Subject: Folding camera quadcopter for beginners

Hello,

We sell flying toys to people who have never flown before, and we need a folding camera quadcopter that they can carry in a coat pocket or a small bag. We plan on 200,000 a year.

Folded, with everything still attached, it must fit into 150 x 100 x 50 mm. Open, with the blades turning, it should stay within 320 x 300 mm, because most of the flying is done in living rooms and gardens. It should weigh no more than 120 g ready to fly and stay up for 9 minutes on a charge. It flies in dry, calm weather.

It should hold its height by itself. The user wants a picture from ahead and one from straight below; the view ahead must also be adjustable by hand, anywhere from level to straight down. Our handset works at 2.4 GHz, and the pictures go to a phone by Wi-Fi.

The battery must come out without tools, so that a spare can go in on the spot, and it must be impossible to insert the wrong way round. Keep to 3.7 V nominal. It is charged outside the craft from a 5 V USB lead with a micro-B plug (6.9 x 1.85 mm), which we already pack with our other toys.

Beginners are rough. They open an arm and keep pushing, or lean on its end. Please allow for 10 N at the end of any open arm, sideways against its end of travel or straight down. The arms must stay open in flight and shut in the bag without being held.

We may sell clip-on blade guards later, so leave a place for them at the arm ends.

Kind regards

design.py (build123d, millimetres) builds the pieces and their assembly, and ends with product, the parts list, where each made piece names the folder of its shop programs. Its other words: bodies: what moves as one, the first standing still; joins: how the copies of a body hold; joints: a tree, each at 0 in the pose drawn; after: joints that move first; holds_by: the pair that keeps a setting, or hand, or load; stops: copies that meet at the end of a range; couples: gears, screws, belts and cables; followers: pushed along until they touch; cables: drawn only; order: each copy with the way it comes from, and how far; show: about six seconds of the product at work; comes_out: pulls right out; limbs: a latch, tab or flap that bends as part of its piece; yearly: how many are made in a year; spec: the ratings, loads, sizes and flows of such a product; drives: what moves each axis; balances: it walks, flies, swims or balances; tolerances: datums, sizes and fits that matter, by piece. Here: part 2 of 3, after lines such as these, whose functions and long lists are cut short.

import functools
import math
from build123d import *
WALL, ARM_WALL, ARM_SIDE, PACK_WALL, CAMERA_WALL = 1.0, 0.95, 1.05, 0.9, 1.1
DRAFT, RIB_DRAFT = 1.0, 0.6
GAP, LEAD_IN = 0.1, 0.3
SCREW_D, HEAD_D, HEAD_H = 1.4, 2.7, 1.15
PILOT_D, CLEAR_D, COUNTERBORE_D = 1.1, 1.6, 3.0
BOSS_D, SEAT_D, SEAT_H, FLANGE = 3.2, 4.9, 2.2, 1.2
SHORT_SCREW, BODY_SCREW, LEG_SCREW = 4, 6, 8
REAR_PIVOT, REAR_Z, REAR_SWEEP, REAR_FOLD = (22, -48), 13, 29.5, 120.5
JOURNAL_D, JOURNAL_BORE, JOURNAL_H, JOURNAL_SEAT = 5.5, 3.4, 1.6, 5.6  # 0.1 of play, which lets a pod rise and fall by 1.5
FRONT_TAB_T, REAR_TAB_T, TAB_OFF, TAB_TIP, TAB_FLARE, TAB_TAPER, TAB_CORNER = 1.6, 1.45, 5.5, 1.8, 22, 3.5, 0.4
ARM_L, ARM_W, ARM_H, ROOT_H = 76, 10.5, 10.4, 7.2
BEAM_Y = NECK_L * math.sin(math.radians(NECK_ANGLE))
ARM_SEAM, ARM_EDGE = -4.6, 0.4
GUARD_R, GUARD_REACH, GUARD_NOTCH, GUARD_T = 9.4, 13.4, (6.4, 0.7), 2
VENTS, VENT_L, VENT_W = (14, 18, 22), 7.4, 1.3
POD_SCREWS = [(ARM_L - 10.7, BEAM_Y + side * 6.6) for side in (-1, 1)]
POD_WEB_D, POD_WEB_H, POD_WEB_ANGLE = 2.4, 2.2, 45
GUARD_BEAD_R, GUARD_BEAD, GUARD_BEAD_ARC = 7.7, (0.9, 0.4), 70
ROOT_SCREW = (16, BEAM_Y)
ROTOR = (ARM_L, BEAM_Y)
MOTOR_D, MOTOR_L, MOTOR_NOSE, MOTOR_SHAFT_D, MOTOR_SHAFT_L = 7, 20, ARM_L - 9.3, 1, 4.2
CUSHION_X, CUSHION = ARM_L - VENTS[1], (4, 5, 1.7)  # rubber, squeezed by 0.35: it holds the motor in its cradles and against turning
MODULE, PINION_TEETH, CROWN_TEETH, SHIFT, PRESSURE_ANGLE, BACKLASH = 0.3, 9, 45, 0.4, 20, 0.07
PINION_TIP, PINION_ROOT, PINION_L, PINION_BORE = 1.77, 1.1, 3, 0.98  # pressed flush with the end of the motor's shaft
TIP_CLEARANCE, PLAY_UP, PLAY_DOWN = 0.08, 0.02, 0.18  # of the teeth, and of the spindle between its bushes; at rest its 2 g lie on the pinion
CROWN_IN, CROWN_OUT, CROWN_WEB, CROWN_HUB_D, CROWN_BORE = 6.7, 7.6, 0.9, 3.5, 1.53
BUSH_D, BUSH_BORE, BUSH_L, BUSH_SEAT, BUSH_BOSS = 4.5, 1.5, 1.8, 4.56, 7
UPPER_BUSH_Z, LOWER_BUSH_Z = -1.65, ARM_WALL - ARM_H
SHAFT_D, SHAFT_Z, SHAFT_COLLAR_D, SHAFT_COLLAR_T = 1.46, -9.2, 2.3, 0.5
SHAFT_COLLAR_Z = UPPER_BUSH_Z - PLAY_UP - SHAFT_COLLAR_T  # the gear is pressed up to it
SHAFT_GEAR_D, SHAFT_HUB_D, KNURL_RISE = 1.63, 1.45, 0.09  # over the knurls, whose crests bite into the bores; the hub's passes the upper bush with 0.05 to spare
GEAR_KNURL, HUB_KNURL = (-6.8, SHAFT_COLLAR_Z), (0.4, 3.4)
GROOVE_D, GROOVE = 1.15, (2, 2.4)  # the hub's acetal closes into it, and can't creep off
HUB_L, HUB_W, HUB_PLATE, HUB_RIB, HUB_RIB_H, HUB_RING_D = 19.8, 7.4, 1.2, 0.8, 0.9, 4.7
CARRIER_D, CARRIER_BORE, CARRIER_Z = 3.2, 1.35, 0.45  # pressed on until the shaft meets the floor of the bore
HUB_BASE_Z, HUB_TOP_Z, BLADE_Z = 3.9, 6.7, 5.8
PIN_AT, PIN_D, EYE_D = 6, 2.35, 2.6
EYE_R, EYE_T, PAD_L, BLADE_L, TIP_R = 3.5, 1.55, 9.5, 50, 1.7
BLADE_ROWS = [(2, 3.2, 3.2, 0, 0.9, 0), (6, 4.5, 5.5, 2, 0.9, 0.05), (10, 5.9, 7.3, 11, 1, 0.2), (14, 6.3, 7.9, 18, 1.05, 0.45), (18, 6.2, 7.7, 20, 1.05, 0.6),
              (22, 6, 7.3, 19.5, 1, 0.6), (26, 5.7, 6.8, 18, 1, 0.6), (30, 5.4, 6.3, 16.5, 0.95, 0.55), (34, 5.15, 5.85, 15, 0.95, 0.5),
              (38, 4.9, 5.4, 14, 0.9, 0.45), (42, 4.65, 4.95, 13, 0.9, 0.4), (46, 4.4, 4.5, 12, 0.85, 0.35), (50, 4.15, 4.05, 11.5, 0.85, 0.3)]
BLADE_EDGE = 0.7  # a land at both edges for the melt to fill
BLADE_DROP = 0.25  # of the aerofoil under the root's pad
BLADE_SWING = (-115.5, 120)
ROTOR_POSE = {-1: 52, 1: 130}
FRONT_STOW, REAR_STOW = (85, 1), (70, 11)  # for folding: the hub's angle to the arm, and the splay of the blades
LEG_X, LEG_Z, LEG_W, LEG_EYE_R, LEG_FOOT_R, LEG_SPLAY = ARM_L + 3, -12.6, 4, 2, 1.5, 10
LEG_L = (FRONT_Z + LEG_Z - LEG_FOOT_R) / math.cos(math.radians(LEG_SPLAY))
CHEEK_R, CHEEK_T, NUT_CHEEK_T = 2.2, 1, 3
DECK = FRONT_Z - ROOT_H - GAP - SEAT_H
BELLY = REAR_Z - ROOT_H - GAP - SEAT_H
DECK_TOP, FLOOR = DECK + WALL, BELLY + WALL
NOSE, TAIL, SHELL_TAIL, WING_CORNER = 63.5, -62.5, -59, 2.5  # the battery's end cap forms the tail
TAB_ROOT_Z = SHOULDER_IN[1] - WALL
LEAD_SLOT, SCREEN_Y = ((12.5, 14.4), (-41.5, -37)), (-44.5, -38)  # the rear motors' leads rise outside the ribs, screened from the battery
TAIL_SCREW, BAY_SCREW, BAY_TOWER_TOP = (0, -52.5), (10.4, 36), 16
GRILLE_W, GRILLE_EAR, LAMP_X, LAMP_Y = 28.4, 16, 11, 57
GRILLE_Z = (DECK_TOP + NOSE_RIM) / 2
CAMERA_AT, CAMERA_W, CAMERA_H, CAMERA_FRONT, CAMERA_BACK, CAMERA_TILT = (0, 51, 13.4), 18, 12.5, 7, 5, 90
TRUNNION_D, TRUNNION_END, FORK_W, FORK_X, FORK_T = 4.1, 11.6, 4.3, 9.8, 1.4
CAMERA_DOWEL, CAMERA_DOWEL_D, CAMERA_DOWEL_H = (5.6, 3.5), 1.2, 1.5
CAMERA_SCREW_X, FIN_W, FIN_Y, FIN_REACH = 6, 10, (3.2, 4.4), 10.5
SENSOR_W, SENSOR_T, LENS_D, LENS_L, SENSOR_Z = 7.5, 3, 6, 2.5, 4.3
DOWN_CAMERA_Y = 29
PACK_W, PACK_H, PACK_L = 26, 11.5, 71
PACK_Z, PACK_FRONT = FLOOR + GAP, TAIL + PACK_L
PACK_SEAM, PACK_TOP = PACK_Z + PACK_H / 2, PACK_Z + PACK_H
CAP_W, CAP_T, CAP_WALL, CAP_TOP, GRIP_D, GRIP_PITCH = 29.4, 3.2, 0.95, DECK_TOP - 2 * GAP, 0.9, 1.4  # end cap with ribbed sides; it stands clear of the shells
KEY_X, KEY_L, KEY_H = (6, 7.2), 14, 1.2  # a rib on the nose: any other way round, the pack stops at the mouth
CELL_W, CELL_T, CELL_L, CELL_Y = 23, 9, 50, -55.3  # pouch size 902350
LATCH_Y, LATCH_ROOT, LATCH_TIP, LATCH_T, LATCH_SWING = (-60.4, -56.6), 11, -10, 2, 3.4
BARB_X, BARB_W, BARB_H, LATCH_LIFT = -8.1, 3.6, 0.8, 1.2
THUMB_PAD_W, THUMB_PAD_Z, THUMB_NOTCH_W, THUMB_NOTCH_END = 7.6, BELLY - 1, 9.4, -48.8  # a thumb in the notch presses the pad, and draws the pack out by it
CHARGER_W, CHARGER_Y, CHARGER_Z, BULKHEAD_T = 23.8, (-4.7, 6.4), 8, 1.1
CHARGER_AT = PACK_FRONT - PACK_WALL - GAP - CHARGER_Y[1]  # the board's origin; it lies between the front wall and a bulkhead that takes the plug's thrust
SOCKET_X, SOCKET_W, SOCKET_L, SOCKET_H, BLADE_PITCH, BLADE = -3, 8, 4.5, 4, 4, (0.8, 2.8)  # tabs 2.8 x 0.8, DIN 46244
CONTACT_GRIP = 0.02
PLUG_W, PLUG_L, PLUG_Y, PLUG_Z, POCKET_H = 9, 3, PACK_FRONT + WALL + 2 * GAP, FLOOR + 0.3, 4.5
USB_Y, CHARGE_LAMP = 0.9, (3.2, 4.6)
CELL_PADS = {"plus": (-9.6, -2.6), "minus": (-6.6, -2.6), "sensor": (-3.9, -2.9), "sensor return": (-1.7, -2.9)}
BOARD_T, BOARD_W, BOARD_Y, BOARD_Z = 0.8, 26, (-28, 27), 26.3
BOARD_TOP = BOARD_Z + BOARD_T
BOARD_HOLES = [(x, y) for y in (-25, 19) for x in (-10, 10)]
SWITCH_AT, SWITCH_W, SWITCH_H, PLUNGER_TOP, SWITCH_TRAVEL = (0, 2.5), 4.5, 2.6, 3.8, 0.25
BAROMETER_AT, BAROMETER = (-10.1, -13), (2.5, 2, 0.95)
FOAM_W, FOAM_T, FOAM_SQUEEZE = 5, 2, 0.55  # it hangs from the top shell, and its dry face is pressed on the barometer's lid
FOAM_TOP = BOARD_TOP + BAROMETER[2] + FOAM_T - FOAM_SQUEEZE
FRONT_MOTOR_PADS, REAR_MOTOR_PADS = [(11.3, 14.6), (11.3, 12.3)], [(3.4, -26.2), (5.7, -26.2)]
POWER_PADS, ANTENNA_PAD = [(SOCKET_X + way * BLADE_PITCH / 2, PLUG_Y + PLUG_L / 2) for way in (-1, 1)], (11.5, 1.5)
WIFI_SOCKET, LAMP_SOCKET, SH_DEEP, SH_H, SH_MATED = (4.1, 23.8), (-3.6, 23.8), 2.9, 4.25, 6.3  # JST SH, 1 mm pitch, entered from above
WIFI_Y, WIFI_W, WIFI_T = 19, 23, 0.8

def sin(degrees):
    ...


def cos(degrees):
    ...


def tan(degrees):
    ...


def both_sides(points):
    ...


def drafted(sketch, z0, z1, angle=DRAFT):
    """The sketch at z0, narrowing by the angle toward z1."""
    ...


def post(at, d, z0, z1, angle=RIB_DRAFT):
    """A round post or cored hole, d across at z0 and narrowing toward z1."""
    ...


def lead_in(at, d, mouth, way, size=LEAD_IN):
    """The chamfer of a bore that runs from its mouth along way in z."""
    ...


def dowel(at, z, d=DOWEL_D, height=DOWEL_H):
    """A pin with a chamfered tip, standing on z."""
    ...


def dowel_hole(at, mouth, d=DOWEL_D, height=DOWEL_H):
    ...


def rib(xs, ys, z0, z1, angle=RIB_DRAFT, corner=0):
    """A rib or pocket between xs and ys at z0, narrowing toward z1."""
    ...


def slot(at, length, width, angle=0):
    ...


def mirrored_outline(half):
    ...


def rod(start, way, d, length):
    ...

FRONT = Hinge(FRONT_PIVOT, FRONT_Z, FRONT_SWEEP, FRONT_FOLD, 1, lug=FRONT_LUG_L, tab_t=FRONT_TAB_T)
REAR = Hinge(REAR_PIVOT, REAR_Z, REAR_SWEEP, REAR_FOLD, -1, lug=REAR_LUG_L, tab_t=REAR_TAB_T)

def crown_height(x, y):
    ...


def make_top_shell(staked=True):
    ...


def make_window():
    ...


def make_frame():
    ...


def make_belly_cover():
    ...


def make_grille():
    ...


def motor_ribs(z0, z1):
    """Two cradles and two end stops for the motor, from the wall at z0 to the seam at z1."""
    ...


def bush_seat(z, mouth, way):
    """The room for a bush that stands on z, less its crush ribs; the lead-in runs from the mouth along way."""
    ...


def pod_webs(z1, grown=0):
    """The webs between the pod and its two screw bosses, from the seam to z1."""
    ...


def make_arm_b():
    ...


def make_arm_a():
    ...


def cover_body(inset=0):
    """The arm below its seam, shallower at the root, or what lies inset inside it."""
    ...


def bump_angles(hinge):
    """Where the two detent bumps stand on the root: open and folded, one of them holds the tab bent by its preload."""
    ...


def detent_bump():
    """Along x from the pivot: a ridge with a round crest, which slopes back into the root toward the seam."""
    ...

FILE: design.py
@functools.cache
def plain_cover(hinge):
    seat_z, floor = ARM_SEAM - FLANGE, ARM_WALL / 2 - ARM_H
    with BuildPart() as guard_seat:  # a notched crescent, on which a propeller guard clips
        with BuildSketch(Plane.XY.offset(ARM_SEAM)):
            with Locations((ARM_L + GUARD_REACH - GUARD_R, BEAM_Y)):
                Circle(GUARD_R)
            with Locations((ARM_L + GUARD_REACH, BEAM_Y)):
                Rectangle(2 * GUARD_R, GUARD_NOTCH[0], mode=Mode.SUBTRACT)
            with Locations((ARM_L + GUARD_REACH - GUARD_R - GUARD_NOTCH[1], BEAM_Y)):
                Circle(GUARD_R)
        extrude(amount=-GUARD_T)
        with BuildSketch(Plane.XY.offset(ARM_SEAM)):
            SlotArc(Edge.make_circle(GUARD_BEAD_R, Plane((ARM_L + GUARD_REACH - GUARD_R, BEAM_Y)), -GUARD_BEAD_ARC / 2, GUARD_BEAD_ARC / 2), GUARD_BEAD[0])
        extrude(amount=GUARD_BEAD[1], dir=(0, 0, 1))
    with BuildPart() as cover:
        add(cover_body())
        add([post(at, SEAT_D - 0.2, ARM_SEAM, seat_z - 1.8) for at in POD_SCREWS])
        add([guard_seat.part, *pod_webs(ARM_SEAM - POD_WEB_H)])
        add([Rot(0, 0, angle) * detent_bump() for angle in bump_angles(hinge)])
        add(post((0, 0), JOURNAL_D, -ROOT_H, -ROOT_H - SEAT_H, 0))
        chamfer(cover.edges().filter_by(GeomType.CIRCLE).filter_by_position(Axis.Z, -ROOT_H - SEAT_H - 0.01, -ROOT_H - SEAT_H + 0.01), 0.3)
        add([cover_body(ARM_WALL), post((0, 0), JOURNAL_BORE, ARM_WALL - ROOT_H, ARM_WALL - ROOT_H - SEAT_H)], mode=Mode.SUBTRACT)
        # Motor seat, bush seat, screw seats and locating lips
        add(motor_ribs(floor, ARM_SEAM))
        add(post(ROTOR, BUSH_BOSS, floor, LOWER_BUSH_Z + BUSH_L - 0.2))
        add(bush_seat(LOWER_BUSH_Z, LOWER_BUSH_Z + BUSH_L - 0.2, -1), mode=Mode.SUBTRACT)
        add(post(ROOT_SCREW, SEAT_D - 0.1, ARM_WALL / 2 - ROOT_H, ARM_SEAM))
        for at in (*POD_SCREWS, ROOT_SCREW):
            add([post(at, COUNTERBORE_D - GAP, seat_z - 1.8, seat_z), post(at, CLEAR_D, seat_z, ARM_SEAM, 0)], mode=Mode.SUBTRACT)
        for side in (-1, 1):
            inner = BEAM_Y + side * (ARM_W / 2 - ARM_SIDE - GAP)
            add(rib((34, 38), (inner + side * 0.6, inner - side * WALL), floor, ARM_SEAM))
            add(rib((34.2, 37.8), (inner, inner - side * ARM_WALL), ARM_SEAM, ARM_SEAM + 1.2, 0))
        # Outlets for the air that the rotor blows past the motor
        add([drafted(slot((ARM_L - x, BEAM_Y), VENT_L, VENT_W, 90), -ARM_H, ARM_WALL - ARM_H, 0) for x in VENTS[::2]], mode=Mode.SUBTRACT)
    return cover.part


def leg_lean():
    return math.degrees(math.asin((LEG_EYE_R - LEG_FOOT_R) / LEG_L))


@functools.cache
def make_front_cover_b():
    under, near = -ARM_H + GAP, LEG_W / 2 + 0.02
    with BuildPart() as cover:
        add(plain_cover(FRONT))
        # Cheeks of the leg's hinge and the bores for its pivot screw
        for start, thickness in ((BEAM_Y - near, -CHEEK_T), (BEAM_Y + near, NUT_CHEEK_T)):
            with BuildSketch(Plane.XZ.offset(-start)):
                with BuildLine():
                    ThreePointArc((LEG_X - CHEEK_R, LEG_Z), (LEG_X, LEG_Z - CHEEK_R), (LEG_X + CHEEK_R, LEG_Z))
                    Polyline((LEG_X + CHEEK_R, LEG_Z), (LEG_X + CHEEK_R + 0.4, under), (LEG_X - CHEEK_R - 0.4, under), (LEG_X - CHEEK_R, LEG_Z))
                make_face()
            extrude(amount=-thickness)
        add(rod((LEG_X, BEAM_Y, LEG_Z), (0, -1, 0), CLEAR_D - GAP, 5), mode=Mode.SUBTRACT)
        add(rod((LEG_X, BEAM_Y, LEG_Z), (0, 1, 0), PILOT_D, LEG_SCREW), mode=Mode.SUBTRACT)
    return cover.part


def make_front_cover_a():
    return mirror(make_front_cover_b(), Plane.XZ)


@functools.cache
def make_rear_cover_b():
    with BuildPart() as cover:
        add(plain_cover(REAR))
        add(post(ROTOR, 7, -ARM_H, -REAR_Z, 6))  # foot
        add(post(ROTOR, 4.4, -REAR_Z, -ARM_H, 2), mode=Mode.SUBTRACT)
    return cover.part


def make_rear_cover_a():
    return mirror(make_rear_cover_b(), Plane.XZ)


def make_leg():
    """Along x from its pivot, which is z. A heel meets the pod when it stands, and a toe meets the arm when it is folded."""
    lean, rise, opened = leg_lean(), -ARM_H - LEG_Z, 90 + LEG_SPLAY
    with BuildPart() as leg:
        with BuildSketch() as outline:
            with BuildLine():
                eye, foot = [[(x + r * sin(lean), s * r * cos(lean)) for s in (1, -1)] for x, r in ((0, LEG_EYE_R), (LEG_L, LEG_FOOT_R))]
                ThreePointArc(eye[0], (-LEG_EYE_R, 0), eye[1])
                Line(eye[1], foot[1])
                ThreePointArc(foot[1], (LEG_L + LEG_FOOT_R, 0), foot[0])
                Line(foot[0], eye[0])
            make_face()
            with Locations(Rot(0, 0, opened)):
                Rectangle(3.4, rise, align=(Align.MAX, Align.MIN))
            with Locations((LEG_L - 3, rise - 1.2)):
                Circle(1.2)
        add([drafted(outline.sketch, 0, side * LEG_W / 2, 0) for side in (-1, 1)])
        add([drafted(slot((LEG_L / 2, 0), LEG_L - 7, 1.1), side * LEG_W / 2, side * WALL / 2) for side in (-1, 1)], mode=Mode.SUBTRACT)
        Cylinder((CLEAR_D - GAP / 2) / 2, LEG_W, mode=Mode.SUBTRACT)
    return leg.part


# Rotor drive


def involute(radians):
    return math.tan(radians) - radians


def pinion_half_tooth(radius):
    """Half the angle, in radians, that a pinion tooth takes at that radius."""
    pressure = math.radians(PRESSURE_ANGLE)
    base = MODULE * PINION_TEETH / 2 * math.cos(pressure)
    at_pitch = (math.pi / 2 + 2 * SHIFT * math.tan(pressure)) / PINION_TEETH
    return at_pitch + involute(pressure) - involute(math.acos(min(base / radius, 1)))


def make_pinion():
    base = MODULE * PINION_TEETH / 2 * cos(PRESSURE_ANGLE)
    radii = [base + (PINION_TIP - base) * k / 4 for k in range(5)]
    flank = [(r * math.cos(pinion_half_tooth(r)), r * math.sin(pinion_half_tooth(r))) for r in radii]
    foot = [v * (PINION_ROOT - GAP) / base for v in flank[0]]
    with BuildSketch() as tooth:
        with BuildLine():
            Spline(*flank)
            Spline(*[(x, -y) for x, y in flank])
            Line(flank[-1], (flank[-1][0], -flank[-1][1]))
            Polyline(flank[0], tuple(foot), (foot[0], -foot[1]), (flank[0][0], -flank[0][1]))
        make_face()
    with BuildPart() as pinion:
        with BuildSketch():
            Circle(PINION_ROOT)
            with PolarLocations(0, PINION_TEETH):
                add(tooth.sketch)
            Circle(PINION_BORE / 2, mode=Mode.SUBTRACT)
        extrude(amount=PINION_L)
    return pinion.part


CROWN_ROOT = ARM_SEAM + PINION_TIP + TIP_CLEARANCE
CROWN_TIP = ARM_SEAM + PINION_ROOT + TIP_CLEARANCE
CROWN_BACK = CROWN_ROOT + CROWN_WEB


def make_crown_gear():
    """A face gear, teeth down: at each radius they are the rack that rolls with the pinion there."""
    base = MODULE * PINION_TEETH / 2 * cos(PRESSURE_ANGLE)
    with BuildPart() as tooth:
        for radius in (CROWN_IN, (CROWN_IN + CROWN_OUT) / 2, CROWN_OUT - 0.02):
            rolling = radius * PINION_TEETH / CROWN_TEETH
            half = math.pi * radius / CROWN_TEETH - rolling * pinion_half_tooth(rolling) - BACKLASH / 2
            slope = math.tan(math.acos(base / rolling))
            with BuildSketch(Plane.YZ.offset(radius)):
                add(mirrored_outline([(half + (z - ARM_SEAM - rolling) * slope, z) for z in (CROWN_TIP, CROWN_ROOT)]))
        loft(ruled=True)
    with BuildPart() as gear:
        add(post((0, 0), 2 * CROWN_OUT + GAP, CROWN_ROOT, CROWN_BACK, 0))
        with BuildSketch(Plane.XY.offset(CROWN_ROOT)):
            with PolarLocations(4.5, 5):
                Circle(1.5)
        extrude(amount=CROWN_WEB, mode=Mode.SUBTRACT)
        add(post((0, 0), CROWN_HUB_D, CROWN_ROOT, LOWER_BUSH_Z + BUSH_L + PLAY_DOWN))
        add([post((0, 0), CROWN_BORE, LOWER_BUSH_Z, CROWN_BACK, 0), post((0, 0), SHAFT_COLLAR_D + GAP, SHAFT_COLLAR_Z, CROWN_BACK, 0)], mode=Mode.SUBTRACT)
        add(lead_in((0, 0), CROWN_BORE, SHAFT_COLLAR_Z, -1, 0.15), mode=Mode.SUBTRACT)
        with PolarLocations(0, CROWN_TEETH):
            add(tooth.part)
    return gear.part


def shaft_profile(blank=False):
    """The blank has no groove yet, and its two seats are thinner by what the knurls raise."""
    journal, collar, lead, tip = SHAFT_D / 2, SHAFT_COLLAR_D / 2, 0.3, 0.15
    gear, hub = [(d - KNURL_RISE * blank) / 2 for d in (SHAFT_GEAR_D, SHAFT_HUB_D)]
    groove = [] if blank else [(hub, GROOVE[0]), (GROOVE_D / 2, GROOVE[0]), (GROOVE_D / 2, GROOVE[1]), (hub, GROOVE[1])]
    return [(0, SHAFT_Z), (journal - tip, SHAFT_Z), (journal, SHAFT_Z + lead), (journal, GEAR_KNURL[0] - lead), (gear, GEAR_KNURL[0]), (gear, SHAFT_COLLAR_Z),
            (collar, SHAFT_COLLAR_Z), (collar, SHAFT_COLLAR_Z + SHAFT_COLLAR_T), (journal, SHAFT_COLLAR_Z + SHAFT_COLLAR_T), (journal, HUB_KNURL[0] - 2 * GAP),
            (hub, HUB_KNURL[0]), *groove, (hub, HUB_KNURL[1] - lead), (hub - GAP, HUB_KNURL[1]), (0, HUB_KNURL[1])]


def make_rotor_shaft():
    with BuildPart() as shaft:
        with BuildSketch(Plane.XZ):
            Polygon(*shaft_profile(), align=None)
        revolve(axis=Axis.Z)
    return shaft.part


def make_bush():
    with BuildPart() as bush:
        Cylinder(BUSH_D / 2, BUSH_L, align=(Align.CENTER, Align.CENTER, Align.MIN))
        chamfer(bush.edges().filter_by(GeomType.CIRCLE), 0.15)
        Hole(BUSH_BORE / 2)
    return bush.part


def make_cushion():
    with BuildPart() as cushion:
        Box(*CUSHION, align=(Align.CENTER, Align.CENTER, Align.MIN))
    return cushion.part


def make_hub_base():
    with BuildPart() as hub:
        add(drafted(slot((0, 0), HUB_L - 0.4, HUB_W - 0.4), HUB_BASE_Z + WALL, HUB_BASE_Z, 5))
        add([post((0, 0), CARRIER_D + 0.1, HUB_BASE_Z, CARRIER_Z), post((0, 0), CARRIER_D, HUB_BASE_Z, HUB_TOP_Z, 0)])
        add([post((0, 0), CARRIER_BORE, CARRIER_Z, HUB_KNURL[1], 0), post((0, 0), PILOT_D, HUB_KNURL[1], HUB_TOP_Z, 0), lead_in((0, 0), CARRIER_BORE, CARRIER_Z, 1)], mode=Mode.SUBTRACT)
        add([post(at, PIN_D + 1.5 * GAP, HUB_BASE_Z, HUB_BASE_Z + WALL, 0) for at in both_sides([(PIN_AT, 0)])], mode=Mode.SUBTRACT)
    return hub.part


def make_hub_top():
    face = HUB_TOP_Z + HUB_PLATE
    with BuildPart() as hub:
        add(drafted(slot((0, 0), HUB_L, HUB_W), HUB_TOP_Z, face + HUB_RIB_H, 2))
        with BuildSketch(Plane.XY.offset(face)):
            SlotOverall(HUB_L - 2 * HUB_RIB - GAP, HUB_W - 2 * HUB_RIB - GAP)
            Rectangle(HUB_L, HUB_RIB, mode=Mode.SUBTRACT)
            with GridLocations(2 * PIN_AT, 0, 2, 1):
                Rectangle(HUB_RIB, HUB_W, mode=Mode.SUBTRACT)
            Circle(HUB_RING_D / 2, mode=Mode.SUBTRACT)
            Circle(COUNTERBORE_D / 2)
        extrude(amount=HUB_RIB_H, mode=Mode.SUBTRACT)
        add([post(at, PIN_D, HUB_TOP_Z, HUB_BASE_Z, 0) for at in both_sides([(PIN_AT, 0)])])
        chamfer(hub.edges().group_by(Axis.Z)[0], 0.2)
        add(post((0, 0), CLEAR_D, HUB_TOP_Z, face, 0), mode=Mode.SUBTRACT)
    return hub.part


def blade_line(row):
    """Trailing edge, middle and leading edge of a section's camber line, as (y, z)."""
    _, lead, trail, pitch, _, camber = row
    middle = (lead - trail) / 2
    return [(y, y * tan(pitch) + lift - camber / 2 - BLADE_DROP) for y, lift in ((-trail, 0), (middle, camber), (lead, 0))]


@functools.cache
def make_blade_b():
    """Turns anticlockwise; its pin is z."""
    with BuildPart() as blade:
        for row in BLADE_ROWS:
            with BuildSketch(Plane.YZ.offset(row[0])):
                with BuildLine():
                    upper, lower = [[(y, z + side * t / 2) for (y, z), t in zip(blade_line(row), (BLADE_EDGE, row[4], BLADE_EDGE))] for side in (1, -1)]
                    Spline(*upper)
                    Line(upper[2], lower[2])
                    Spline(*reversed(lower))
                    Line(lower[0], upper[0])
                make_face()
        loft()
        with BuildSketch(Plane.XY.offset(-5)):
            with Locations((BLADE_L, 0)):
                Rectangle(2 * TIP_R, 14)
                with BuildSketch(mode=Mode.SUBTRACT):
                    with Locations((BLADE_L - 5, 0)):
                        RectangleRounded(10 - GAP, 8.6, TIP_R)
        extrude(amount=10, mode=Mode.SUBTRACT)
        with BuildSketch():
            with BuildLine():
                ThreePointArc((0, EYE_R), (-EYE_R, 0), (0, -EYE_R))
                Spline((0, -EYE_R), (0.6 * PAD_L, -0.9 * EYE_R), (PAD_L, 0), (0.6 * PAD_L, 0.9 * EYE_R), (0, EYE_R), tangents=[(1, 0), (-1, 0)])
            make_face()
            Circle(EYE_D / 2, mode=Mode.SUBTRACT)
        extrude(amount=EYE_T / 2, both=True)
    return blade.part


def make_blade_a():
    return mirror(make_blade_b(), Plane.XZ)


# Camera head


@functools.cache
def camera_box(depth, inset=0):
    return rib((inset - CAMERA_W / 2, CAMERA_W / 2 - inset), (inset - CAMERA_H / 2, CAMERA_H / 2 - inset), 0, depth, 1.5, 2.6 - inset)


def trunnions(way):
    with BuildPart() as pair:
        add(rod((CAMERA_W / 2 - 0.6, 0, 0), (1, 0, 0), TRUNNION_D, TRUNNION_END - CAMERA_W / 2 + 0.6))
        split(bisect_by=Plane.XY, keep=Keep.TOP if way > 0 else Keep.BOTTOM)
        mirror(about=Plane.YZ)
    return pair.part


def make_camera_front():
    recess = CAMERA_FRONT - 0.7
    ceiling = recess - CAMERA_WALL
    with BuildPart() as front:
        add(camera_box(CAMERA_FRONT))
        fillet(front.edges().group_by(Axis.Z)[-1], 0.8)
        add(trunnions(1))
        add([camera_box(ceiling, CAMERA_WALL), rib((-6.8, 6.8), (-4.3, 4.3), CAMERA_FRONT, recess, 25, 1.8)], mode=Mode.SUBTRACT)
        add(post((0, 0), LENS_D + 2, ceiling, SENSOR_Z))
        add(post((0, 0), LENS_D + GAP, SENSOR_Z, CAMERA_FRONT, 0), mode=Mode.SUBTRACT)
        for side in (-1, 1):
            at = (side * CAMERA_SCREW_X, 0)
            add([post(at, BOSS_D + 0.1, ceiling, 0), rib((at[0], side * (CAMERA_W / 2 - 0.5)), (-1.2, 1.2), ceiling, 0)])
            add(rib((side * (CAMERA_DOWEL[0] - 1.6), side * (CAMERA_W / 2 - 0.85)), (0, side * (CAMERA_H / 2 - 0.85)), ceiling, 0))  # for a dowel's socket
            add([post(at, PILOT_D, 0, SHORT_SCREW, 0), *dowel_hole([side * v for v in CAMERA_DOWEL], 0, CAMERA_DOWEL_D, SHORT_SCREW)], mode=Mode.SUBTRACT)
    return front.part


def make_camera_back():
    floor = CAMERA_WALL - CAMERA_BACK
    with BuildPart() as back:
        add(camera_box(-CAMERA_BACK))
        fillet(back.edges().group_by(Axis.Z)[0], 0.8)
        add([trunnions(-1), rib((-FIN_W / 2, FIN_W / 2), (FIN_Y[0] - 0.04, FIN_Y[1] + 0.04), -CAMERA_BACK, -FIN_REACH)])
        add(camera_box(floor, CAMERA_WALL), mode=Mode.SUBTRACT)
        for side in (-1, 1):
            at = (side * CAMERA_SCREW_X, 0)
            add(rib([side * (CAMERA_DOWEL[0] + way * 0.8) for way in (-1, 1)], (0, side * (CAMERA_H / 2 - 0.7)), floor, 0))
            add([post(at, SEAT_D + 0.1, floor, 0), dowel([side * v for v in CAMERA_DOWEL], 0, CAMERA_DOWEL_D, CAMERA_DOWEL_H)])
            add([post(at, COUNTERBORE_D + 0.1, -CAMERA_BACK, -FLANGE), post(at, CLEAR_D, -FLANGE, 0, 0)], mode=Mode.SUBTRACT)
            add(rib((-2, 2), (side * 2.2, side * 3.6), floor, SENSOR_Z - SENSOR_T))  # holds the module on its seat
        add(drafted(slot((0, 0), 5.5, 1.2), -CAMERA_BACK, floor, 0), mode=Mode.SUBTRACT)
    return back.part


# Battery


@functools.cache
def pack_box(z, inset=0):
    return rib((inset - PACK_W / 2, PACK_W / 2 - inset), (TAIL + 0.3 + inset, PACK_FRONT - inset), PACK_SEAM, z, RIB_DRAFT, 1.5 - inset)


@functools.cache
def cap_box(z, inset=0):
    return rib((inset - CAP_W / 2, CAP_W / 2 - inset), (TAIL + inset, TAIL + CAP_T - inset), PACK_SEAM, z, RIB_DRAFT, 0 if inset else 0.8)


def pack_half(box_z, cap_z):
    """Tray or lid before it is hollowed: box, end cap and grip ribs, from the seam to these heights."""
    way = 1 if box_z > PACK_SEAM else -1
    with BuildPart() as half:
        for solid in (pack_box(box_z), cap_box(cap_z)):
            with BuildPart() as block:
                add(solid)
                chamfer(block.edges().group_by(Axis.Z)[-1 if way > 0 else 0], 0.4)
        ribs = both_sides([(CAP_W / 2 - GAP / 2, TAIL + CAP_T / 2 + k * GRIP_PITCH / 2) for k in (-1, 1)])
        add([post(at, GRIP_D, PACK_SEAM, cap_z - way * 0.7) for at in ribs])
    return half.part


def pack_openings():
    """Ways for the contact blades, and for a USB micro-B plug (6.9 x 1.85)."""
    top, usb = CHARGER_Z + BOARD_T, CHARGER_AT + USB_Y
    return [rib((SOCKET_X - 3.2, SOCKET_X + 3.2), (PACK_FRONT - 1.2, PACK_FRONT + 1), top + 0.2, top + SOCKET_H - 0.2, 0),
            rib((PACK_W / 2 - 1.2, PACK_W / 2 + 1), (usb - 4.3, usb + 4.3), top - 0.3, top + 3.3, 0)]


def charger_rests():
    return [(side * (CHARGER_W / 2 - 0.3), CHARGER_AT + y) for side in (-1, 1) for y in (CHARGER_Y[0] + 0.55, CHARGER_Y[1] - 0.3)]


def thumb_pad(inset=0):
    """The latch's pad, or the pocket that cores it from inside."""
    return rib((inset - THUMB_PAD_W / 2, THUMB_PAD_W / 2 - inset), (LATCH_Y[0] + inset, LATCH_Y[1] - inset), PACK_Z + LATCH_T * (inset > 0), THUMB_PAD_Z + 1.3 * inset, RIB_DRAFT)

def make_battery_tray():
    floor, (y0, y1), slit = PACK_Z + PACK_WALL, LATCH_Y, 0.6
    with BuildPart() as tray:
        add(pack_half(PACK_Z, PACK_Z))
        add([pack_box(floor, PACK_WALL), cap_box(floor, CAP_WALL), *pack_openings()], mode=Mode.SUBTRACT)
        # Latch: a tongue in the floor, with a ribbed thumb pad in its middle and a barb at its tip, ramped toward the front
        with BuildSketch(Plane.XY.offset(PACK_Z)):
            with Locations((LATCH_ROOT, (y0 + y1) / 2)):
                Rectangle(LATCH_ROOT - LATCH_TIP + slit, y1 - y0 + 2 * slit, align=(Align.MAX, Align.CENTER))
                Rectangle(LATCH_ROOT - LATCH_TIP, y1 - y0, align=(Align.MAX, Align.CENTER), mode=Mode.SUBTRACT)
        extrude(amount=PACK_WALL, mode=Mode.SUBTRACT)
        add([rib((LATCH_TIP, PACK_W / 2 - PACK_WALL), LATCH_Y, floor, PACK_Z + LATCH_T, 0), thumb_pad()])
        add(thumb_pad(WALL), mode=Mode.SUBTRACT)
        with BuildSketch(Plane.YZ):
            with Locations(*[(y0 + k * (y1 - y0) / 3, THUMB_PAD_Z) for k in (1, 2)]):
                Rectangle(0.5, 0.5, rotation=45)
        extrude(amount=THUMB_PAD_W / 2, both=True, mode=Mode.SUBTRACT)
        with BuildSketch(Plane.YZ.offset(BARB_X)):
            Polygon((y0 + 4 * GAP, PACK_Z - BARB_H), (y0 + 1.5, PACK_Z - BARB_H), (y1 - 0.2, PACK_Z), (y0 + 4 * GAP, PACK_Z), align=None)
        extrude(amount=BARB_W / 2, both=True)
        # Rests of the charge board, the bulkhead between it and the cell, and tongues that locate the lid
        add([post(at, 2, floor, CHARGER_Z) for at in charger_rests()])
        edge = CHARGER_AT + CHARGER_Y[0] - GAP / 2
        add(rib((PACK_WALL / 2 - PACK_W / 2, PACK_W / 2 - PACK_WALL / 2), (edge - BULKHEAD_T, edge), floor, PACK_SEAM - GAP))
        rear = TAIL + CAP_WALL + GAP
        for side in (-1, 1):
            inner = PACK_W / 2 - PACK_WALL - GAP
            add(rib((side * (inner - 0.97), side * (inner + 0.4)), (rear - 0.4, CELL_Y - 2 * GAP), floor, PACK_SEAM))
            add(rib((side * (inner - 0.88), side * inner), (rear, CELL_Y - 0.5), PACK_SEAM, PACK_SEAM + 1.2, 0, 0.4))
    return tray.part


def make_battery_lid():
    ceiling = PACK_TOP - PACK_WALL
    with BuildPart() as lid:
        add(pack_half(PACK_TOP, CAP_TOP))
        add(rib(KEY_X, (PACK_FRONT - KEY_L, PACK_FRONT - 0.5), PACK_TOP, PACK_TOP + KEY_H, 2, 0.5))
        add([pack_box(ceiling, PACK_WALL), cap_box(CAP_TOP - CAP_WALL, CAP_WALL), *pack_openings()], mode=Mode.SUBTRACT)
        for x, y in charger_rests():
            add([post((x, y), 2, ceiling, PACK_SEAM), post((x - math.copysign(0.2, x), y - math.copysign(0.15, y)), 1.2, PACK_SEAM, CHARGER_Z + BOARD_T + GAP / 2, 0)])
        add(post((BARB_X, sum(LATCH_Y) / 2), 2, ceiling, PACK_Z + LATCH_T + LATCH_LIFT))  # keeps the latch from being overbent
        add(post((CHARGE_LAMP[0], CHARGER_AT + CHARGE_LAMP[1]), 1.5, ceiling, PACK_TOP, 0), mode=Mode.SUBTRACT)
    return lid.part


# Boards


def make_flight_board():
    with BuildPart() as board:
        add(rib((-BOARD_W / 2, BOARD_W / 2), BOARD_Y, 0, BOARD_T, 0, 2))
        add([post(at, CLEAR_D, 0, BOARD_T, 0) for at in BOARD_HOLES], mode=Mode.SUBTRACT)
        with Locations((*BAROMETER_AT, BOARD_T)):  # the barometer's can
            Box(*BAROMETER, align=(Align.CENTER, Align.CENTER, Align.MIN))
    return board.part


def make_charge_board():
    with BuildPart() as board:
        add(rib((-CHARGER_W / 2, CHARGER_W / 2), CHARGER_Y, 0, BOARD_T, 0, 0.6))
    return board.part


def make_foam():
    with BuildPart() as foam:
        Box(FOAM_W, FOAM_W, FOAM_T, align=(Align.CENTER, Align.CENTER, Align.MIN))
    return foam.part


# Bought parts


def make_screw(length):
    with BuildPart() as screw:
        with BuildSketch(Plane.XZ):
            Polygon((0, -length), (0.15, -length), (SCREW_D / 2, 1.1 - length), (SCREW_D / 2, 0), (HEAD_D / 2, 0), (HEAD_D / 2, 0.65), (0.95, HEAD_H), (0, HEAD_H), align=None)
        revolve(axis=Axis.Z)
        with BuildSketch(Plane.XY.offset(HEAD_H)):
            Rectangle(1.5, 0.35)
            Rectangle(0.35, 1.5)
        extrude(amount=-0.7, mode=Mode.SUBTRACT)
    return screw.part


def make_motor_can():
    """Coreless motor 7 x 20: the shaft along +z from the front face."""
    with BuildPart() as can:
        Cylinder(MOTOR_D / 2, MOTOR_L, align=(Align.CENTER, Align.CENTER, Align.MAX))
        fillet(can.edges().filter_by(GeomType.CIRCLE), 0.25)
        add(post((0, 0), MOTOR_SHAFT_D + 0.04, 0, 2 - MOTOR_L, 0), mode=Mode.SUBTRACT)
    return can.part


def make_motor_shaft():
    with BuildPart() as shaft:
        add(post((0, 0), MOTOR_SHAFT_D, 2.05 - MOTOR_L, MOTOR_SHAFT_L, 0))
    return shaft.part


def make_camera_module():
    """Looks along +z; the lens barrel stands on z = 0."""
    with BuildPart() as module:
        Box(SENSOR_W, SENSOR_W, SENSOR_T, align=(Align.CENTER, Align.CENTER, Align.MAX))
        add(post((0, 0), LENS_D, 0, LENS_L, 0))
        add(post((0, 0), LENS_D - 1.6, LENS_L, LENS_L - 0.6, 55), mode=Mode.SUBTRACT)
    return module.part


def make_friction_ring():
    with BuildPart() as ring:
        Torus(2.5, 0.5)
    return ring.part


def make_lamp():
    with BuildPart() as lamp:
        add(post((0, 0), 3, 1, 5.15, 0))
        fillet(lamp.edges().sort_by(Axis.Z)[-1], 1.45)
        add(post((0, 0), 3.8, 0, 1, 0))
        add([rib((x - 0.25, x + 0.25), (-0.25, 0.25), 0, -4, 0) for x in (-1.25, 1.25)])
    return lamp.part


def make_wifi_board():
    """Stands on its lower edge, with its shield can and ribbon sockets toward the nose."""
    with BuildPart() as board:
        add(rib((-WIFI_W / 2, WIFI_W / 2), (-WIFI_T / 2, WIFI_T / 2), 0, DECK - FLOOR - GAP, 0))
        add(rib((-9, 1), (0, 2.2), 6.5, 16, 0))
        add([rib((2.5, 9.5), (0, 1.6), 9, 12, 0), rib((-3.5, 3.5), (0, 1.6), 1.5, 4.5, 0), rib((3, 9), (0, 2.2), 14, 17, 0)])
    return board.part


def make_cell():
    with BuildPart() as cell:
        Box(CELL_W, CELL_L, CELL_T, align=(Align.CENTER, Align.MIN, Align.MIN))
        fillet(cell.edges().filter_by(Axis.Y), 1.5)
    return cell.part


def contact_blades(y0, y1, z, grip=0):
    thick, high = BLADE[0] / 2 - grip, BLADE[1] / 2 + 5 * grip
    return [rib((x - thick, x + thick), (y0, y1), z - high, z + high, 0) for x in (-BLADE_PITCH / 2, BLADE_PITCH / 2)]


def make_battery_socket():
    """Its mouth is at y = 0."""
    with BuildPart() as socket:
        add(rib((-SOCKET_W / 2, SOCKET_W / 2), (-SOCKET_L, 0), 0, SOCKET_H, 0))
        add(contact_blades(0.8 - SOCKET_L, 0, SOCKET_H / 2, CONTACT_GRIP), mode=Mode.SUBTRACT)
    return socket.part


def make_battery_plug():
    """A header that hangs from the flight board; its face is at y = 0, its foot at z = 0."""
    with BuildPart() as plug:
        add(rib((-PLUG_W / 2, PLUG_W / 2), (0, PLUG_L), 0, BOARD_Z - PLUG_Z, 0))
        chamfer(plug.edges().group_by(Axis.Z)[0], 0.6)
        add(contact_blades(-5.3, 0, CHARGER_Z + BOARD_T + SOCKET_H / 2 - PLUG_Z))
        chamfer(plug.edges().group_by(Axis.Y)[0], LEAD_IN)
    return plug.part


def sh_tongue(poles, grown=0):
    """What enters a JST SH socket; its key lies to one side."""
    half, deep = (poles + 1) / 2 + grown, 0.8 + grown
    return [rib((-half, half), (-deep, deep), 1, SH_H, 0), rib((half - 0.6, half), (0, deep + 0.3), 1, SH_H, 0)]


def make_sh_socket(poles):
    with BuildPart() as socket:
        Box(poles + 2, SH_DEEP, SH_H, align=(Align.CENTER, Align.CENTER, Align.MIN))
        add(sh_tongue(poles), mode=Mode.SUBTRACT)
    return socket.part


def make_sh_plug(poles):
    with BuildPart() as plug:
        add(rib((-poles / 2 - 1, poles / 2 + 1), (-SH_DEEP / 2, SH_DEEP / 2), SH_H, SH_MATED, 0))
        add(sh_tongue(poles, 0.01))
    return plug.part


def make_switch_body():
    with BuildPart() as body:
        Box(SWITCH_W, SWITCH_W, SWITCH_H, align=(Align.CENTER, Align.CENTER, Align.MIN))
        add([post((0, 0), 2.45, SWITCH_H, 1, 0), post((0, 0), 3.25, 2.2, 1.6 - SWITCH_TRAVEL, 0)], mode=Mode.SUBTRACT)
    return body.part


def make_switch_plunger():
    with BuildPart() as plunger:
        add([post((0, 0), 2.4, 1.6, PLUNGER_TOP, 0), post((0, 0), 3.2, 1.6, 2.2, 0)])
    return plunger.part


# Places


class Corner:
    """One arm with its drive. side: -1 left, 1 right. hand: 1 for B (anticlockwise), -1 for A (clockwise)."""

    def __init__(self, number, name, hinge, side):
        self.number, self.name, self.hinge, self.side, self.hand = number, name, hinge, side, side * hinge.way
        self.letter, self.pair = "B" if self.hand > 0 else "A", 1 if hinge is FRONT else 2
        self.arm, self.cover = f"Arm {self.letter}-{self.pair}", f"{'Front' if hinge is FRONT else 'Rear'} cover {self.letter}-1"
        self.blades = [f"Blade {self.letter}-{2 * self.pair - k}" for k in (1, 0)]
        self.above, self.below = ("Top shell-1", "Frame-1") if hinge is FRONT else ("Frame-1", "Belly cover-1")
        heading = hinge.way * hinge.sweep if side > 0 else 180 - hinge.way * hinge.sweep
        self.place = Pos(side * hinge.pivot[0], hinge.pivot[1], hinge.top) * Rot(0, 0, heading)
        self.rotor = self.at(*ROTOR, 0)
        self.hub = self.rotor * Rot(0, 0, ROTOR_POSE[self.hand] - heading)
        self.motor = self.at(MOTOR_NOSE, BEAM_Y, ARM_SEAM) * Rot(0, 90, 0)
        self.pins = [self.hub * Rot(0, 0, turn) * Pos(PIN_AT, 0, BLADE_Z) for turn in (0, 180)]
        self.leg = self.at(LEG_X, BEAM_Y, LEG_Z) * Plane((0, 0, 0), x_dir=(-1, 0, 0), z_dir=(0, 1, 0)).location
        # Stowed for folding: the hub across the arm, both blades along it and splayed clear of the body
        across, splay = FRONT_STOW if hinge is FRONT else REAR_STOW
        self.stowed = {f"{name} rotor": (across - self.hand * (ROTOR_POSE[self.hand] - heading)) % 360, f"{name} blade 1": 180 - splay - across, f"{name} blade 2": -across - splay}
        if hinge is FRONT:
            self.stowed[f"{name} leg"] = 90 + LEG_SPLAY

    def at(self, x, y, z):
        return self.place * Pos(x, self.hand * y, z)

    def point(self, x, y, z):
        return list(self.at(x, y, z).position)

    def way(self, x, y, z):
        return list(self.at(x, y, z).position - self.place.position)


CORNERS = [Corner(1, "front left", FRONT, -1), Corner(2, "front right", FRONT, 1), Corner(3, "rear left", REAR, -1), Corner(4, "rear right", REAR, 1)]
FRONT_LEFT, FRONT_RIGHT, REAR_LEFT, REAR_RIGHT = CORNERS
CAMERA = Plane(CAMERA_AT, x_dir=(-1, 0, 0), z_dir=(0, 1, 0)).location
FROM_BELOW = Rot(180, 0, 0)
SHELL_SCREWS = [(*at, DECK + SEAT_H - WALL) for at in (*both_sides(FRONT.screws), TAIL_SCREW)]
BELLY_SCREWS = [(*at, BELLY + SEAT_H - WALL) for at in both_sides(REAR.screws)] + [(*at, BAY_TOWER_TOP - WALL) for at in both_sides([BAY_SCREW])]

if __name__ == "__main__":
    short_screw, body_screw, leg_screw = (make_screw(length) for length in (SHORT_SCREW, BODY_SCREW, LEG_SCREW))
    arm_a, arm_b, blade_a, blade_b, leg = make_arm_a(), make_arm_b(), make_blade_a(), make_blade_b(), make_leg()
    can, motor_shaft, pinion, gear, shaft, bush = make_motor_can(), make_motor_shaft(), make_pinion(), make_crown_gear(), make_rotor_shaft(), make_bush()
    cushion, hub_base, hub_top, module, ring, lamp = make_cushion(), make_hub_base(), make_hub_top(), make_camera_module(), make_friction_ring(), make_lamp()
    assembly = Compound(children=[
        Location() * make_frame(),  # Frame-1
        Location() * make_top_shell(),  # Top shell-1
        Location() * make_window(),  # Lightning window-1
        Location() * make_belly_cover(),  # Belly cover-1
        Location() * make_grille(),  # Nose grille-1
        *[Pos(side * LAMP_X, LAMP_Y, GRILLE_Z) * Rot(-90, 0, 0) * lamp for side in (-1, 1)],  # Head lamp
        *[Pos(*at) * FROM_BELOW * body_screw for at in SHELL_SCREWS + BELLY_SCREWS],  # Body screw
        Pos(0, 0, BOARD_Z) * make_flight_board(),  # Flight board-1
        *[Pos(*at, BOARD_TOP) * short_screw for at in BOARD_HOLES],  # Board screw
        Pos(*SWITCH_AT, BOARD_TOP) * make_switch_body(),  # Power switch-1
        Pos(*SWITCH_AT, BOARD_TOP) * make_switch_plunger(),  # Switch plunger-1
        Pos(*BAROMETER_AT, FOAM_TOP - FOAM_T) * make_foam(),  # Barometer foam-1
        Pos(*WIFI_SOCKET, BOARD_TOP) * make_sh_socket(3),  # Wi-Fi socket-1
        Pos(*WIFI_SOCKET, BOARD_TOP) * make_sh_plug(3),  # Wi-Fi plug-1
        Pos(*LAMP_SOCKET, BOARD_TOP) * make_sh_socket(4),  # Lamp socket-1
        Pos(*LAMP_SOCKET, BOARD_TOP) * make_sh_plug(4),  # Lamp plug-1
        Pos(0, WIFI_Y, FLOOR) * make_wifi_board(),  # Wi-Fi module-1
        Pos(SOCKET_X, PLUG_Y, PLUG_Z) * make_battery_plug(),  # Battery plug-1
        CAMERA * Pos(0, 0, SENSOR_Z) * module,  # Camera module-1
        Pos(0, DOWN_CAMERA_Y, BELLY + LENS_L + GAP) * FROM_BELOW * module,  # Camera module-2
        CAMERA * make_camera_front(),  # Camera front-1
        CAMERA * make_camera_back(),  # Camera back-1
        *[CAMERA * Pos(side * CAMERA_SCREW_X, 0, -FLANGE) * FROM_BELOW * short_screw for side in (-1, 1)],  # Camera screw
        *[CAMERA * Pos(side * (CAMERA_W / 2 + FORK_X) / 2, 0, 0) * Rot(0, 90, 0) * ring for side in (-1, 1)],  # Friction ring
        Location() * make_battery_tray(),  # Battery tray-1
        Location() * make_battery_lid(),  # Battery lid-1
        Pos(0, CELL_Y, PACK_Z + PACK_WALL + GAP / 2) * make_cell(),  # Cell-1
        Pos(0, CHARGER_AT, CHARGER_Z) * make_charge_board(),  # Charge board-1
        Pos(SOCKET_X, CHARGER_AT + CHARGER_Y[1], CHARGER_Z + BOARD_T) * make_battery_socket(),  # Battery socket-1
        *[c.place * arm_a for c in (FRONT_LEFT, REAR_RIGHT)],  # Arm A
        *[c.place * arm_b for c in (FRONT_RIGHT, REAR_LEFT)],  # Arm B
        FRONT_LEFT.place * make_front_cover_a(),  # Front cover A-1
        FRONT_RIGHT.place * make_front_cover_b(),  # Front cover B-1
        REAR_RIGHT.place * make_rear_cover_a(),  # Rear cover A-1
        REAR_LEFT.place * make_rear_cover_b(),  # Rear cover B-1
        *[c.at(*at, ARM_SEAM - FLANGE) * FROM_BELOW * short_screw for c in CORNERS for at in (*POD_SCREWS, ROOT_SCREW)],  # Arm screw
        *[c.leg * Rot(0, 0, -90 - LEG_SPLAY) * leg for c in CORNERS[:2]],  # Leg
        *[c.at(LEG_X, BEAM_Y - LEG_W / 2 - 0.02 - CHEEK_T, LEG_Z) * Rot(90 * c.hand, 0, 0) * leg_screw for c in CORNERS[:2]],  # Leg screw
        *[c.at(CUSHION_X, BEAM_Y, ARM_WALL - ARM_H) * cushion for c in CORNERS],  # Motor cushion
        *[c.motor * can for c in CORNERS],  # Motor
        *[c.motor * motor_shaft for c in CORNERS],  # Motor shaft
        *[c.motor * Pos(0, 0, MOTOR_SHAFT_L - PINION_L) * Rot(0, 0, 180) * pinion for c in CORNERS],  # Pinion
        *[c.rotor * gear for c in CORNERS],  # Crown gear
        *[c.rotor * shaft for c in CORNERS],  # Rotor shaft
        *[c.rotor * Pos(0, 0, z) * bush for c in CORNERS for z in (UPPER_BUSH_Z, LOWER_BUSH_Z)],  # Bush
        *[c.hub * hub_base for c in CORNERS],  # Hub base
        *[c.hub * hub_top for c in CORNERS],  # Hub top
        *[c.hub * Pos(0, 0, HUB_TOP_Z + HUB_PLATE) * short_screw for c in CORNERS],  # Hub screw
        *[pin * blade_a for c in (FRONT_LEFT, REAR_RIGHT) for pin in c.pins],  # Blade A
        *[pin * blade_b for c in (FRONT_RIGHT, REAR_LEFT) for pin in c.pins],  # Blade B
    ])


# The product

UP, DOWN, AHEAD, ASTERN = [0, 0, 1], [0, 0, -1], [0, 1, 0], [0, -1, 0]
RATIO = CROWN_TEETH / PINION_TEETH
VOLTS, MOTOR_OHMS, FREE_RPM, GEAR_EFFICIENCY = 3.7, 0.75, 55000, 0.85
TORQUE_PER_AMP = VOLTS / (FREE_RPM * math.pi / 30)
FULL_AMPS, PEAK_AMPS, FULL_RPM = 1.4, 3.75, 6900  # a motor at full throttle on 3.7 V, and at the controller's limit; the rotor's speed at full throttle
SUPPLY_OHMS = 0.045  # cell, protection MOSFETs and blades
SHELL_COLOUR, BLADE_COLOUR = "#48484a plastic", "#434345 plastic"


def copies(name, first, last):
    return [f"{name}-{k}" for k in range(first, last + 1)]


def moulded(name, material="ABS", finish=SHELL_COLOUR, **more):
    return {name: {"folder": name.lower().replace(" ", "_"), "material": material, "finish": finish, **more}}


def put(names, way=None, travel=20):
    return {"put": [names] if isinstance(names, str) else names, **({"from": way, "travel": travel} if way else {})}


def hinge_joint(name, on, moves, at, axis, **more):
    return {"name": name, "type": "hinge", "on": on, "moves": moves, "at": list(at), "axis": list(axis), **more}


def corner_bodies(c):
    k = c.number
    bodies = {f"{c.name} arm": [c.arm, c.cover, f"Motor-{k}", f"Motor cushion-{k}", *copies("Bush", 2 * k - 1, 2 * k), *copies("Arm screw", 3 * k - 2, 3 * k)],
              f"{c.name} motor": [f"Motor shaft-{k}", f"Pinion-{k}"],
              f"{c.name} rotor": [f"{piece}-{k}" for piece in ("Rotor shaft", "Crown gear", "Hub base", "Hub top", "Hub screw")],
              f"{c.name} blade 1": c.blades[:1], f"{c.name} blade 2": c.blades[1:]}
    if c.hinge is FRONT:
        bodies[f"{c.name} arm"].append(f"Leg screw-{k}")
        bodies[f"{c.name} leg"] = [f"Leg-{k}"]
    return bodies


def corner_joins(c):
    k = c.number
    return [[f"Bush-{2 * k - 1}", c.arm, "press"], [f"Bush-{2 * k}", c.cover, "press"], [f"Pinion-{k}", f"Motor shaft-{k}", "press"],
            [f"Crown gear-{k}", f"Rotor shaft-{k}", "press"], [f"Hub base-{k}", f"Rotor shaft-{k}", "press"], [f"Motor cushion-{k}", c.cover, "glue"]]


def corner_joints(c):
    arm, rotor, spin = f"{c.name} arm", f"{c.name} rotor", [0, 0, c.hand]
    joints = [hinge_joint(f"{c.name} fold", "body", arm, c.place.position, [0, 0, -c.hand], range=[0, c.hinge.fold], after=c.stowed, holds_by=[c.above, c.cover], lifted=True),
              hinge_joint(rotor, arm, rotor, c.rotor.position, spin),
              hinge_joint(f"{c.name} motor", arm, f"{c.name} motor", c.motor.position, c.way(c.hand, 0, 0)),
              *[hinge_joint(f"{c.name} blade {k}", rotor, f"{c.name} blade {k}", pin.position, spin, range=list(BLADE_SWING)) for k, pin in enumerate(c.pins, 1)]]
    if c.hinge is FRONT:
        joints.append(hinge_joint(f"{c.name} leg", arm, f"{c.name} leg", c.leg.position, c.way(0, c.hand, 0), range=[0, 90 + LEG_SPLAY], holds_by=[f"Leg-{c.number}", c.cover], lifted=True))
    return joints


def corner_stops(c):
    stops = [{"joint": f"{c.name} fold", "at": at, "between": pair} for at, pair in ((0, [c.cover, c.below]), (c.hinge.fold, [c.arm, c.above]))]
    stops += [{"joint": f"{c.name} blade {k}", "at": at, "between": [blade, f"Hub base-{c.number}"]} for k, blade in enumerate(c.blades, 1) for at in BLADE_SWING]
    if c.hinge is FRONT:
        stops += [{"joint": f"{c.name} leg", "at": at, "between": [f"Leg-{c.number}", c.cover]} for at in (0, 90 + LEG_SPLAY)]
    return stops


def detent(c):
    y = c.hinge.pivot[1]
    root = (crown_height(c.hinge.pivot[0] - TAB_OFF, y) - WALL if c.hinge is FRONT else TAB_ROOT_Z) - 0.5
    x, thick, wide = c.hinge.tab(root)
    xs = sorted(c.side * (x + way * (thick / 2 + GAP)) for way in (-1, 1))
    return {"name": f"{c.name} detent", "of": c.above, "box": [[xs[0], y - wide / 2 - 0.3, c.hinge.tab_end - GAP], [xs[1], y + wide / 2 + 0.3, root]],
            "at": [c.side * x, y, root], "axis": [0, c.side, 0], "range": [0, 4.5]}


def corner_order(c):
    k, name = c.number, c.name
    cover = [put(c.cover), put([f"Bush-{2 * k}", f"Motor cushion-{k}"], UP)]
    if c.hinge is FRONT:
        cover += [put(f"Leg-{k}", DOWN), put(f"Leg screw-{k}", c.way(0, -1, 0))]
    return [{"group": f"{name} motor unit", "steps": [put([f"Motor-{k}", f"Motor shaft-{k}"]), put(f"Pinion-{k}", c.way(1, 0, 0))]},
            {"group": f"{name} spindle", "steps": [put(f"Rotor shaft-{k}"), put(f"Crown gear-{k}", DOWN)]},
            {"group": f"{name} cover", "steps": cover},
            {"group": f"{name} propeller", "steps": [put(f"Hub top-{k}"), put(c.blades, DOWN), put(f"Hub base-{k}", DOWN), put(f"Hub screw-{k}", UP)]},
            {"group": f"{name} arm unit", "steps": [put(c.arm), put(f"Bush-{2 * k - 1}", DOWN), put(f"@{name} spindle", DOWN), put(f"@{name} motor unit", DOWN), put(f"@{name} cover", DOWN),
                                                   put(copies("Arm screw", 3 * k - 2, 3 * k), DOWN), put(f"@{name} propeller", UP)]}]


def lead(d, colour, points, body="body"):
    """A cable through points; a point that names its body first lies on that one."""
    points = [p if isinstance(p[0], str) else (body, p) for p in points]
    spots = [Vector(*p) for _, p in points]
    ways = [((spots[min(k + 1, len(spots) - 1)] - p).normalized() if k + 1 < len(spots) else Vector()) + ((p - spots[k - 1]).normalized() if k else Vector()) for k, p in enumerate(spots)]
    return {"d": d, "finish": f"{colour} plastic", "through": [[on, list(p), list(way.normalized())] for (on, _), p, way in zip(points, spots, ways)]}


def motor_leads(c):
    """Along the arm, up through the hollow journal, out by the ring's notch, and on to the board; the rear ones rise behind the screen, outside the battery's guides."""
    leads, (px, py), top, tail = [], c.hinge.pivot, c.hinge.top, MOTOR_NOSE - MOTOR_L
    pads = FRONT_MOTOR_PADS if c.hinge is FRONT else REAR_MOTOR_PADS
    for s, colour, pad in zip((-1, 1), ("red", "blue") if c.hand < 0 else ("white", "black"), pads):
        along = [(tail, BEAM_Y + s * 1.2, ARM_SEAM), (tail - 4, BEAM_Y + s * 1.2, ARM_SEAM), (28, BEAM_Y + s * 2.4, -3.4), (ROOT_SCREW[0], BEAM_Y + s * 3, -3), (8, BEAM_Y - 1 + s * 1.8, -3.6), (3, 1.5 + s * 0.6, -3.6)]
        out = lambda r, z: (c.side * (px + r * cos(c.hinge.lead_angle) + s * 0.45 * sin(c.hinge.lead_angle)), py + r * sin(c.hinge.lead_angle) - s * 0.45 * cos(c.hinge.lead_angle), z)
        inside = [out(-0.8, top - 1.3), out(0, top + 1.1), out(2.3, top + 2.4), out(6, top + 2.6)]
        if c.hinge is FRONT:
            inside += [(c.side * (pad[0] + 1.6), pad[1] + 0.2, top + 1.6), (c.side * pad[0], pad[1], top - 2)]
        else:
            slot_x, slot_y = (sum(span) / 2 for span in LEAD_SLOT)
            inside += [(c.side * x, y + s * 0.4, z) for x, y, z in ((16.2, -42.4, 15.9), (14.4, -41, 16.8), (slot_x, slot_y - 0.4, 19), (slot_x, slot_y, DECK_TOP), (slot_x - 2, slot_y + 2, 26.5))]
            inside += [(c.side * pad[0], pad[1] - y, BOARD_TOP + z) for y, z in ((5.6, 2.4), (3, 4.1), (0.5, 2.6))]
        leads.append(lead(0.6, colour, [(f"{c.name} arm", c.point(*p)) for p in along] + inside + [(c.side * pad[0], pad[1], BOARD_TOP)]))
    return leads


def body_leads():
    leads, (_, camera_y, camera_z) = [], CAMERA_AT
    plugged = BOARD_TOP + SH_MATED
    for k, colour in enumerate(("red", "black", "yellow")):  # with slack for lowering the belly cover
        x, y, end = WIFI_SOCKET[0] + k - 1, WIFI_SOCKET[1], 4.4 + 1.2 * k
        leads.append(lead(0.6, colour, [(x, y, plugged), (x, y + 1, plugged + 2), (x, y + 5, plugged + 2.2), (x, 34, 30), (end, 33.5, DECK), (end, 27, 19.9), (end, WIFI_Y + 2.2, FLOOR + 15.4)]))
    for k, (leg_x, colour) in enumerate(zip([side * LAMP_X + way * 1.25 for side in (-1, 1) for way in (-1, 1)], ("red", "black") * 2)):
        x, y = LAMP_SOCKET[0] + k - 1.5, LAMP_SOCKET[1]
        leads.append(lead(0.6, colour, [(x, y, plugged), (x, y + 1, plugged + 2), (x, y + 5, plugged + 2.2), (x, 36, 31), (0.7 * leg_x, 45, GRILLE_Z + 1), (leg_x, LAMP_Y - 7, GRILLE_Z), (leg_x, LAMP_Y - 4, GRILLE_Z)]))
    leads.append(lead(0.5, "white", [(*ANTENNA_PAD, BOARD_TOP), (ANTENNA_PAD[0] - 0.3, ANTENNA_PAD[1] - 1, BOARD_TOP + 3), (10.5, -6, BOARD_TOP + 5), (9.5, -26, BOARD_TOP + 5)]))
    # Ribbons of both cameras, the front one with a loop for tilting
    leads.append(lead(0.3, "orange", [("camera", (0, camera_y + SENSOR_Z - SENSOR_T, camera_z)), ("camera", (0, camera_y - CAMERA_BACK - 1, camera_z)), (0, 41, camera_z + 1), (1, 36, 19), (3, 30, 12.5), (6, 25, FLOOR + 10.5), (6, WIFI_Y + 1.6, FLOOR + 10.5)]))
    leads.append(lead(0.3, "orange", [(0, DOWN_CAMERA_Y - SENSOR_W / 2, FLOOR + 3.2), (0, WIFI_Y + 1.6, FLOOR + 3.2)]))
    for (x, y), d, colour in zip(CELL_PADS.values(), (1.4, 1.4, 0.4, 0.4), ("red", "black", "white", "white")):
        leads.append(lead(d, colour, [(x, CELL_Y + CELL_L, 13.2), (x, CHARGER_AT + y - 0.9, 12.2), (x, CHARGER_AT + y, CHARGER_Z + BOARD_T)], "battery"))
    return leads


def for_all(joint, value):
    return {f"{c.name} {joint}": value for c in CORNERS}


STOWED = {joint: value for c in CORNERS for joint, value in c.stowed.items()}
SPUN = {f"{c.name} rotor": 1440 + c.stowed[f"{c.name} rotor"] for c in CORNERS}
MOTOR = f"coreless brushed motor 7 x 20, {VOLTS} V 5 W, {MOTOR_OHMS} ohm, {FREE_RPM} rpm without load"
SWITCH = "tactile switch PTS647, 4.5 x 4.5 x 3.8, 12 V 50 mA, 1.8 N"

product = {
    "name": "Folding camera quadcopter",
    "yearly": 200000,
    "pieces": {
        **moulded("Frame"), **moulded("Top shell", set=True), **moulded("Belly cover"), **moulded("Nose grille", finish="black plastic"),
        **moulded("Lightning window", "PC", "#19c8f5 plastic"),
        **moulded("Arm A"), **moulded("Arm B"), **moulded("Front cover A"), **moulded("Front cover B"), **moulded("Rear cover A"), **moulded("Rear cover B"), **moulded("Leg"),
        **moulded("Crown gear", "acetal (POM)", "white plastic"), **moulded("Hub base", "acetal (POM)"),
        **moulded("Hub top"), **moulded("Blade A", "PP", BLADE_COLOUR), **moulded("Blade B", "PP", BLADE_COLOUR),
        **moulded("Camera front"), **moulded("Camera back"), **moulded("Battery tray"), **moulded("Battery lid"),
        "Rotor shaft": {"folder": "rotor_shaft", "material": "stainless steel 304", "finish": "stainless steel"},
        "Bush": {"folder": "bush", "material": "sintered bronze", "finish": "bronze"},
        "Barometer foam": {"folder": "barometer_foam", "material": "foam", "finish": "black foam"},
        "Motor cushion": {"folder": "motor_cushion", "material": "rubber", "finish": "black rubber"},
        "Flight board": {"folder": "flight_board", "material": "FR4", "finish": "blue plastic"},
        "Charge board": {"folder": "charge_board", "material": "FR4", "finish": "green plastic"},
        "Motor": {"bought": MOTOR, "material": "steel", "finish": "nickel", "grams": 3.3},
        "Motor shaft": {"bought": MOTOR, "material": "steel", "finish": "steel", "grams": 0.13},
        "Pinion": {"bought": f"brass motor pinion, {PINION_TEETH} teeth, module {MODULE}, profile shift +{SHIFT}, {2 * PINION_TIP} over the tips, {PINION_L} long, bore {PINION_BORE} for a 1 mm shaft", "material": "brass", "finish": "brass", "grams": 0.15},
        "Power switch": {"bought": SWITCH, "material": "PA6", "finish": "steel", "grams": 0.1},
        "Switch plunger": {"bought": SWITCH, "material": "PA6", "finish": "black plastic", "grams": 0.02},
        "Cell": {"bought": "lithium polymer pouch cell 902350, 3.7 V 1200 mAh 25C with NTC thermistor", "material": "lithium polymer", "finish": "aluminium", "grams": 20},
        "Battery socket": {"bought": "blade socket, 2 poles, 4 mm pitch, for tabs 2.8 x 0.8, 20 A", "material": "PA6", "finish": "black plastic", "grams": 0.3},
        "Battery plug": {"bought": "blade plug for boards, raised and right-angled, 2 poles, 4 mm pitch, tabs 2.8 x 0.8, 20 A", "material": "PA6", "finish": "black plastic", "grams": 1},
        **{name: {"bought": f"JST SH {kind}, keyed, 1 A", "material": "PA6", "finish": "white plastic", "grams": 0.06} for name, kind in
           (("Wi-Fi socket", "socket BM03B-SRSS-TB"), ("Wi-Fi plug", "plug SHR-03V-S"), ("Lamp socket", "socket BM04B-SRSS-TB"), ("Lamp plug", "plug SHR-04V-S"))},
        "Wi-Fi module": {"bought": "Wi-Fi video transmitter module for two cameras, 2.4 GHz, 3.7 V 1 W", "material": "FR4", "finish": "green plastic", "grams": 1.8},
        "Camera module": {"bought": "CMOS camera module with lens and ribbon, 2.8 V 0.1 W", "material": "PC", "finish": "black plastic", "grams": 0.35},
        "Head lamp": {"bought": "LED 3", "finish": "clear"},
        "Friction ring": {"bought": "ORING 4x1"},
        **{name: {"bought": f"TAPPING {SCREW_D}x{length}", "finish": "nickel"} for name, length in
           (("Body screw", BODY_SCREW), ("Leg screw", LEG_SCREW), ("Arm screw", SHORT_SCREW), ("Hub screw", SHORT_SCREW), ("Board screw", SHORT_SCREW), ("Camera screw", SHORT_SCREW))},
    },
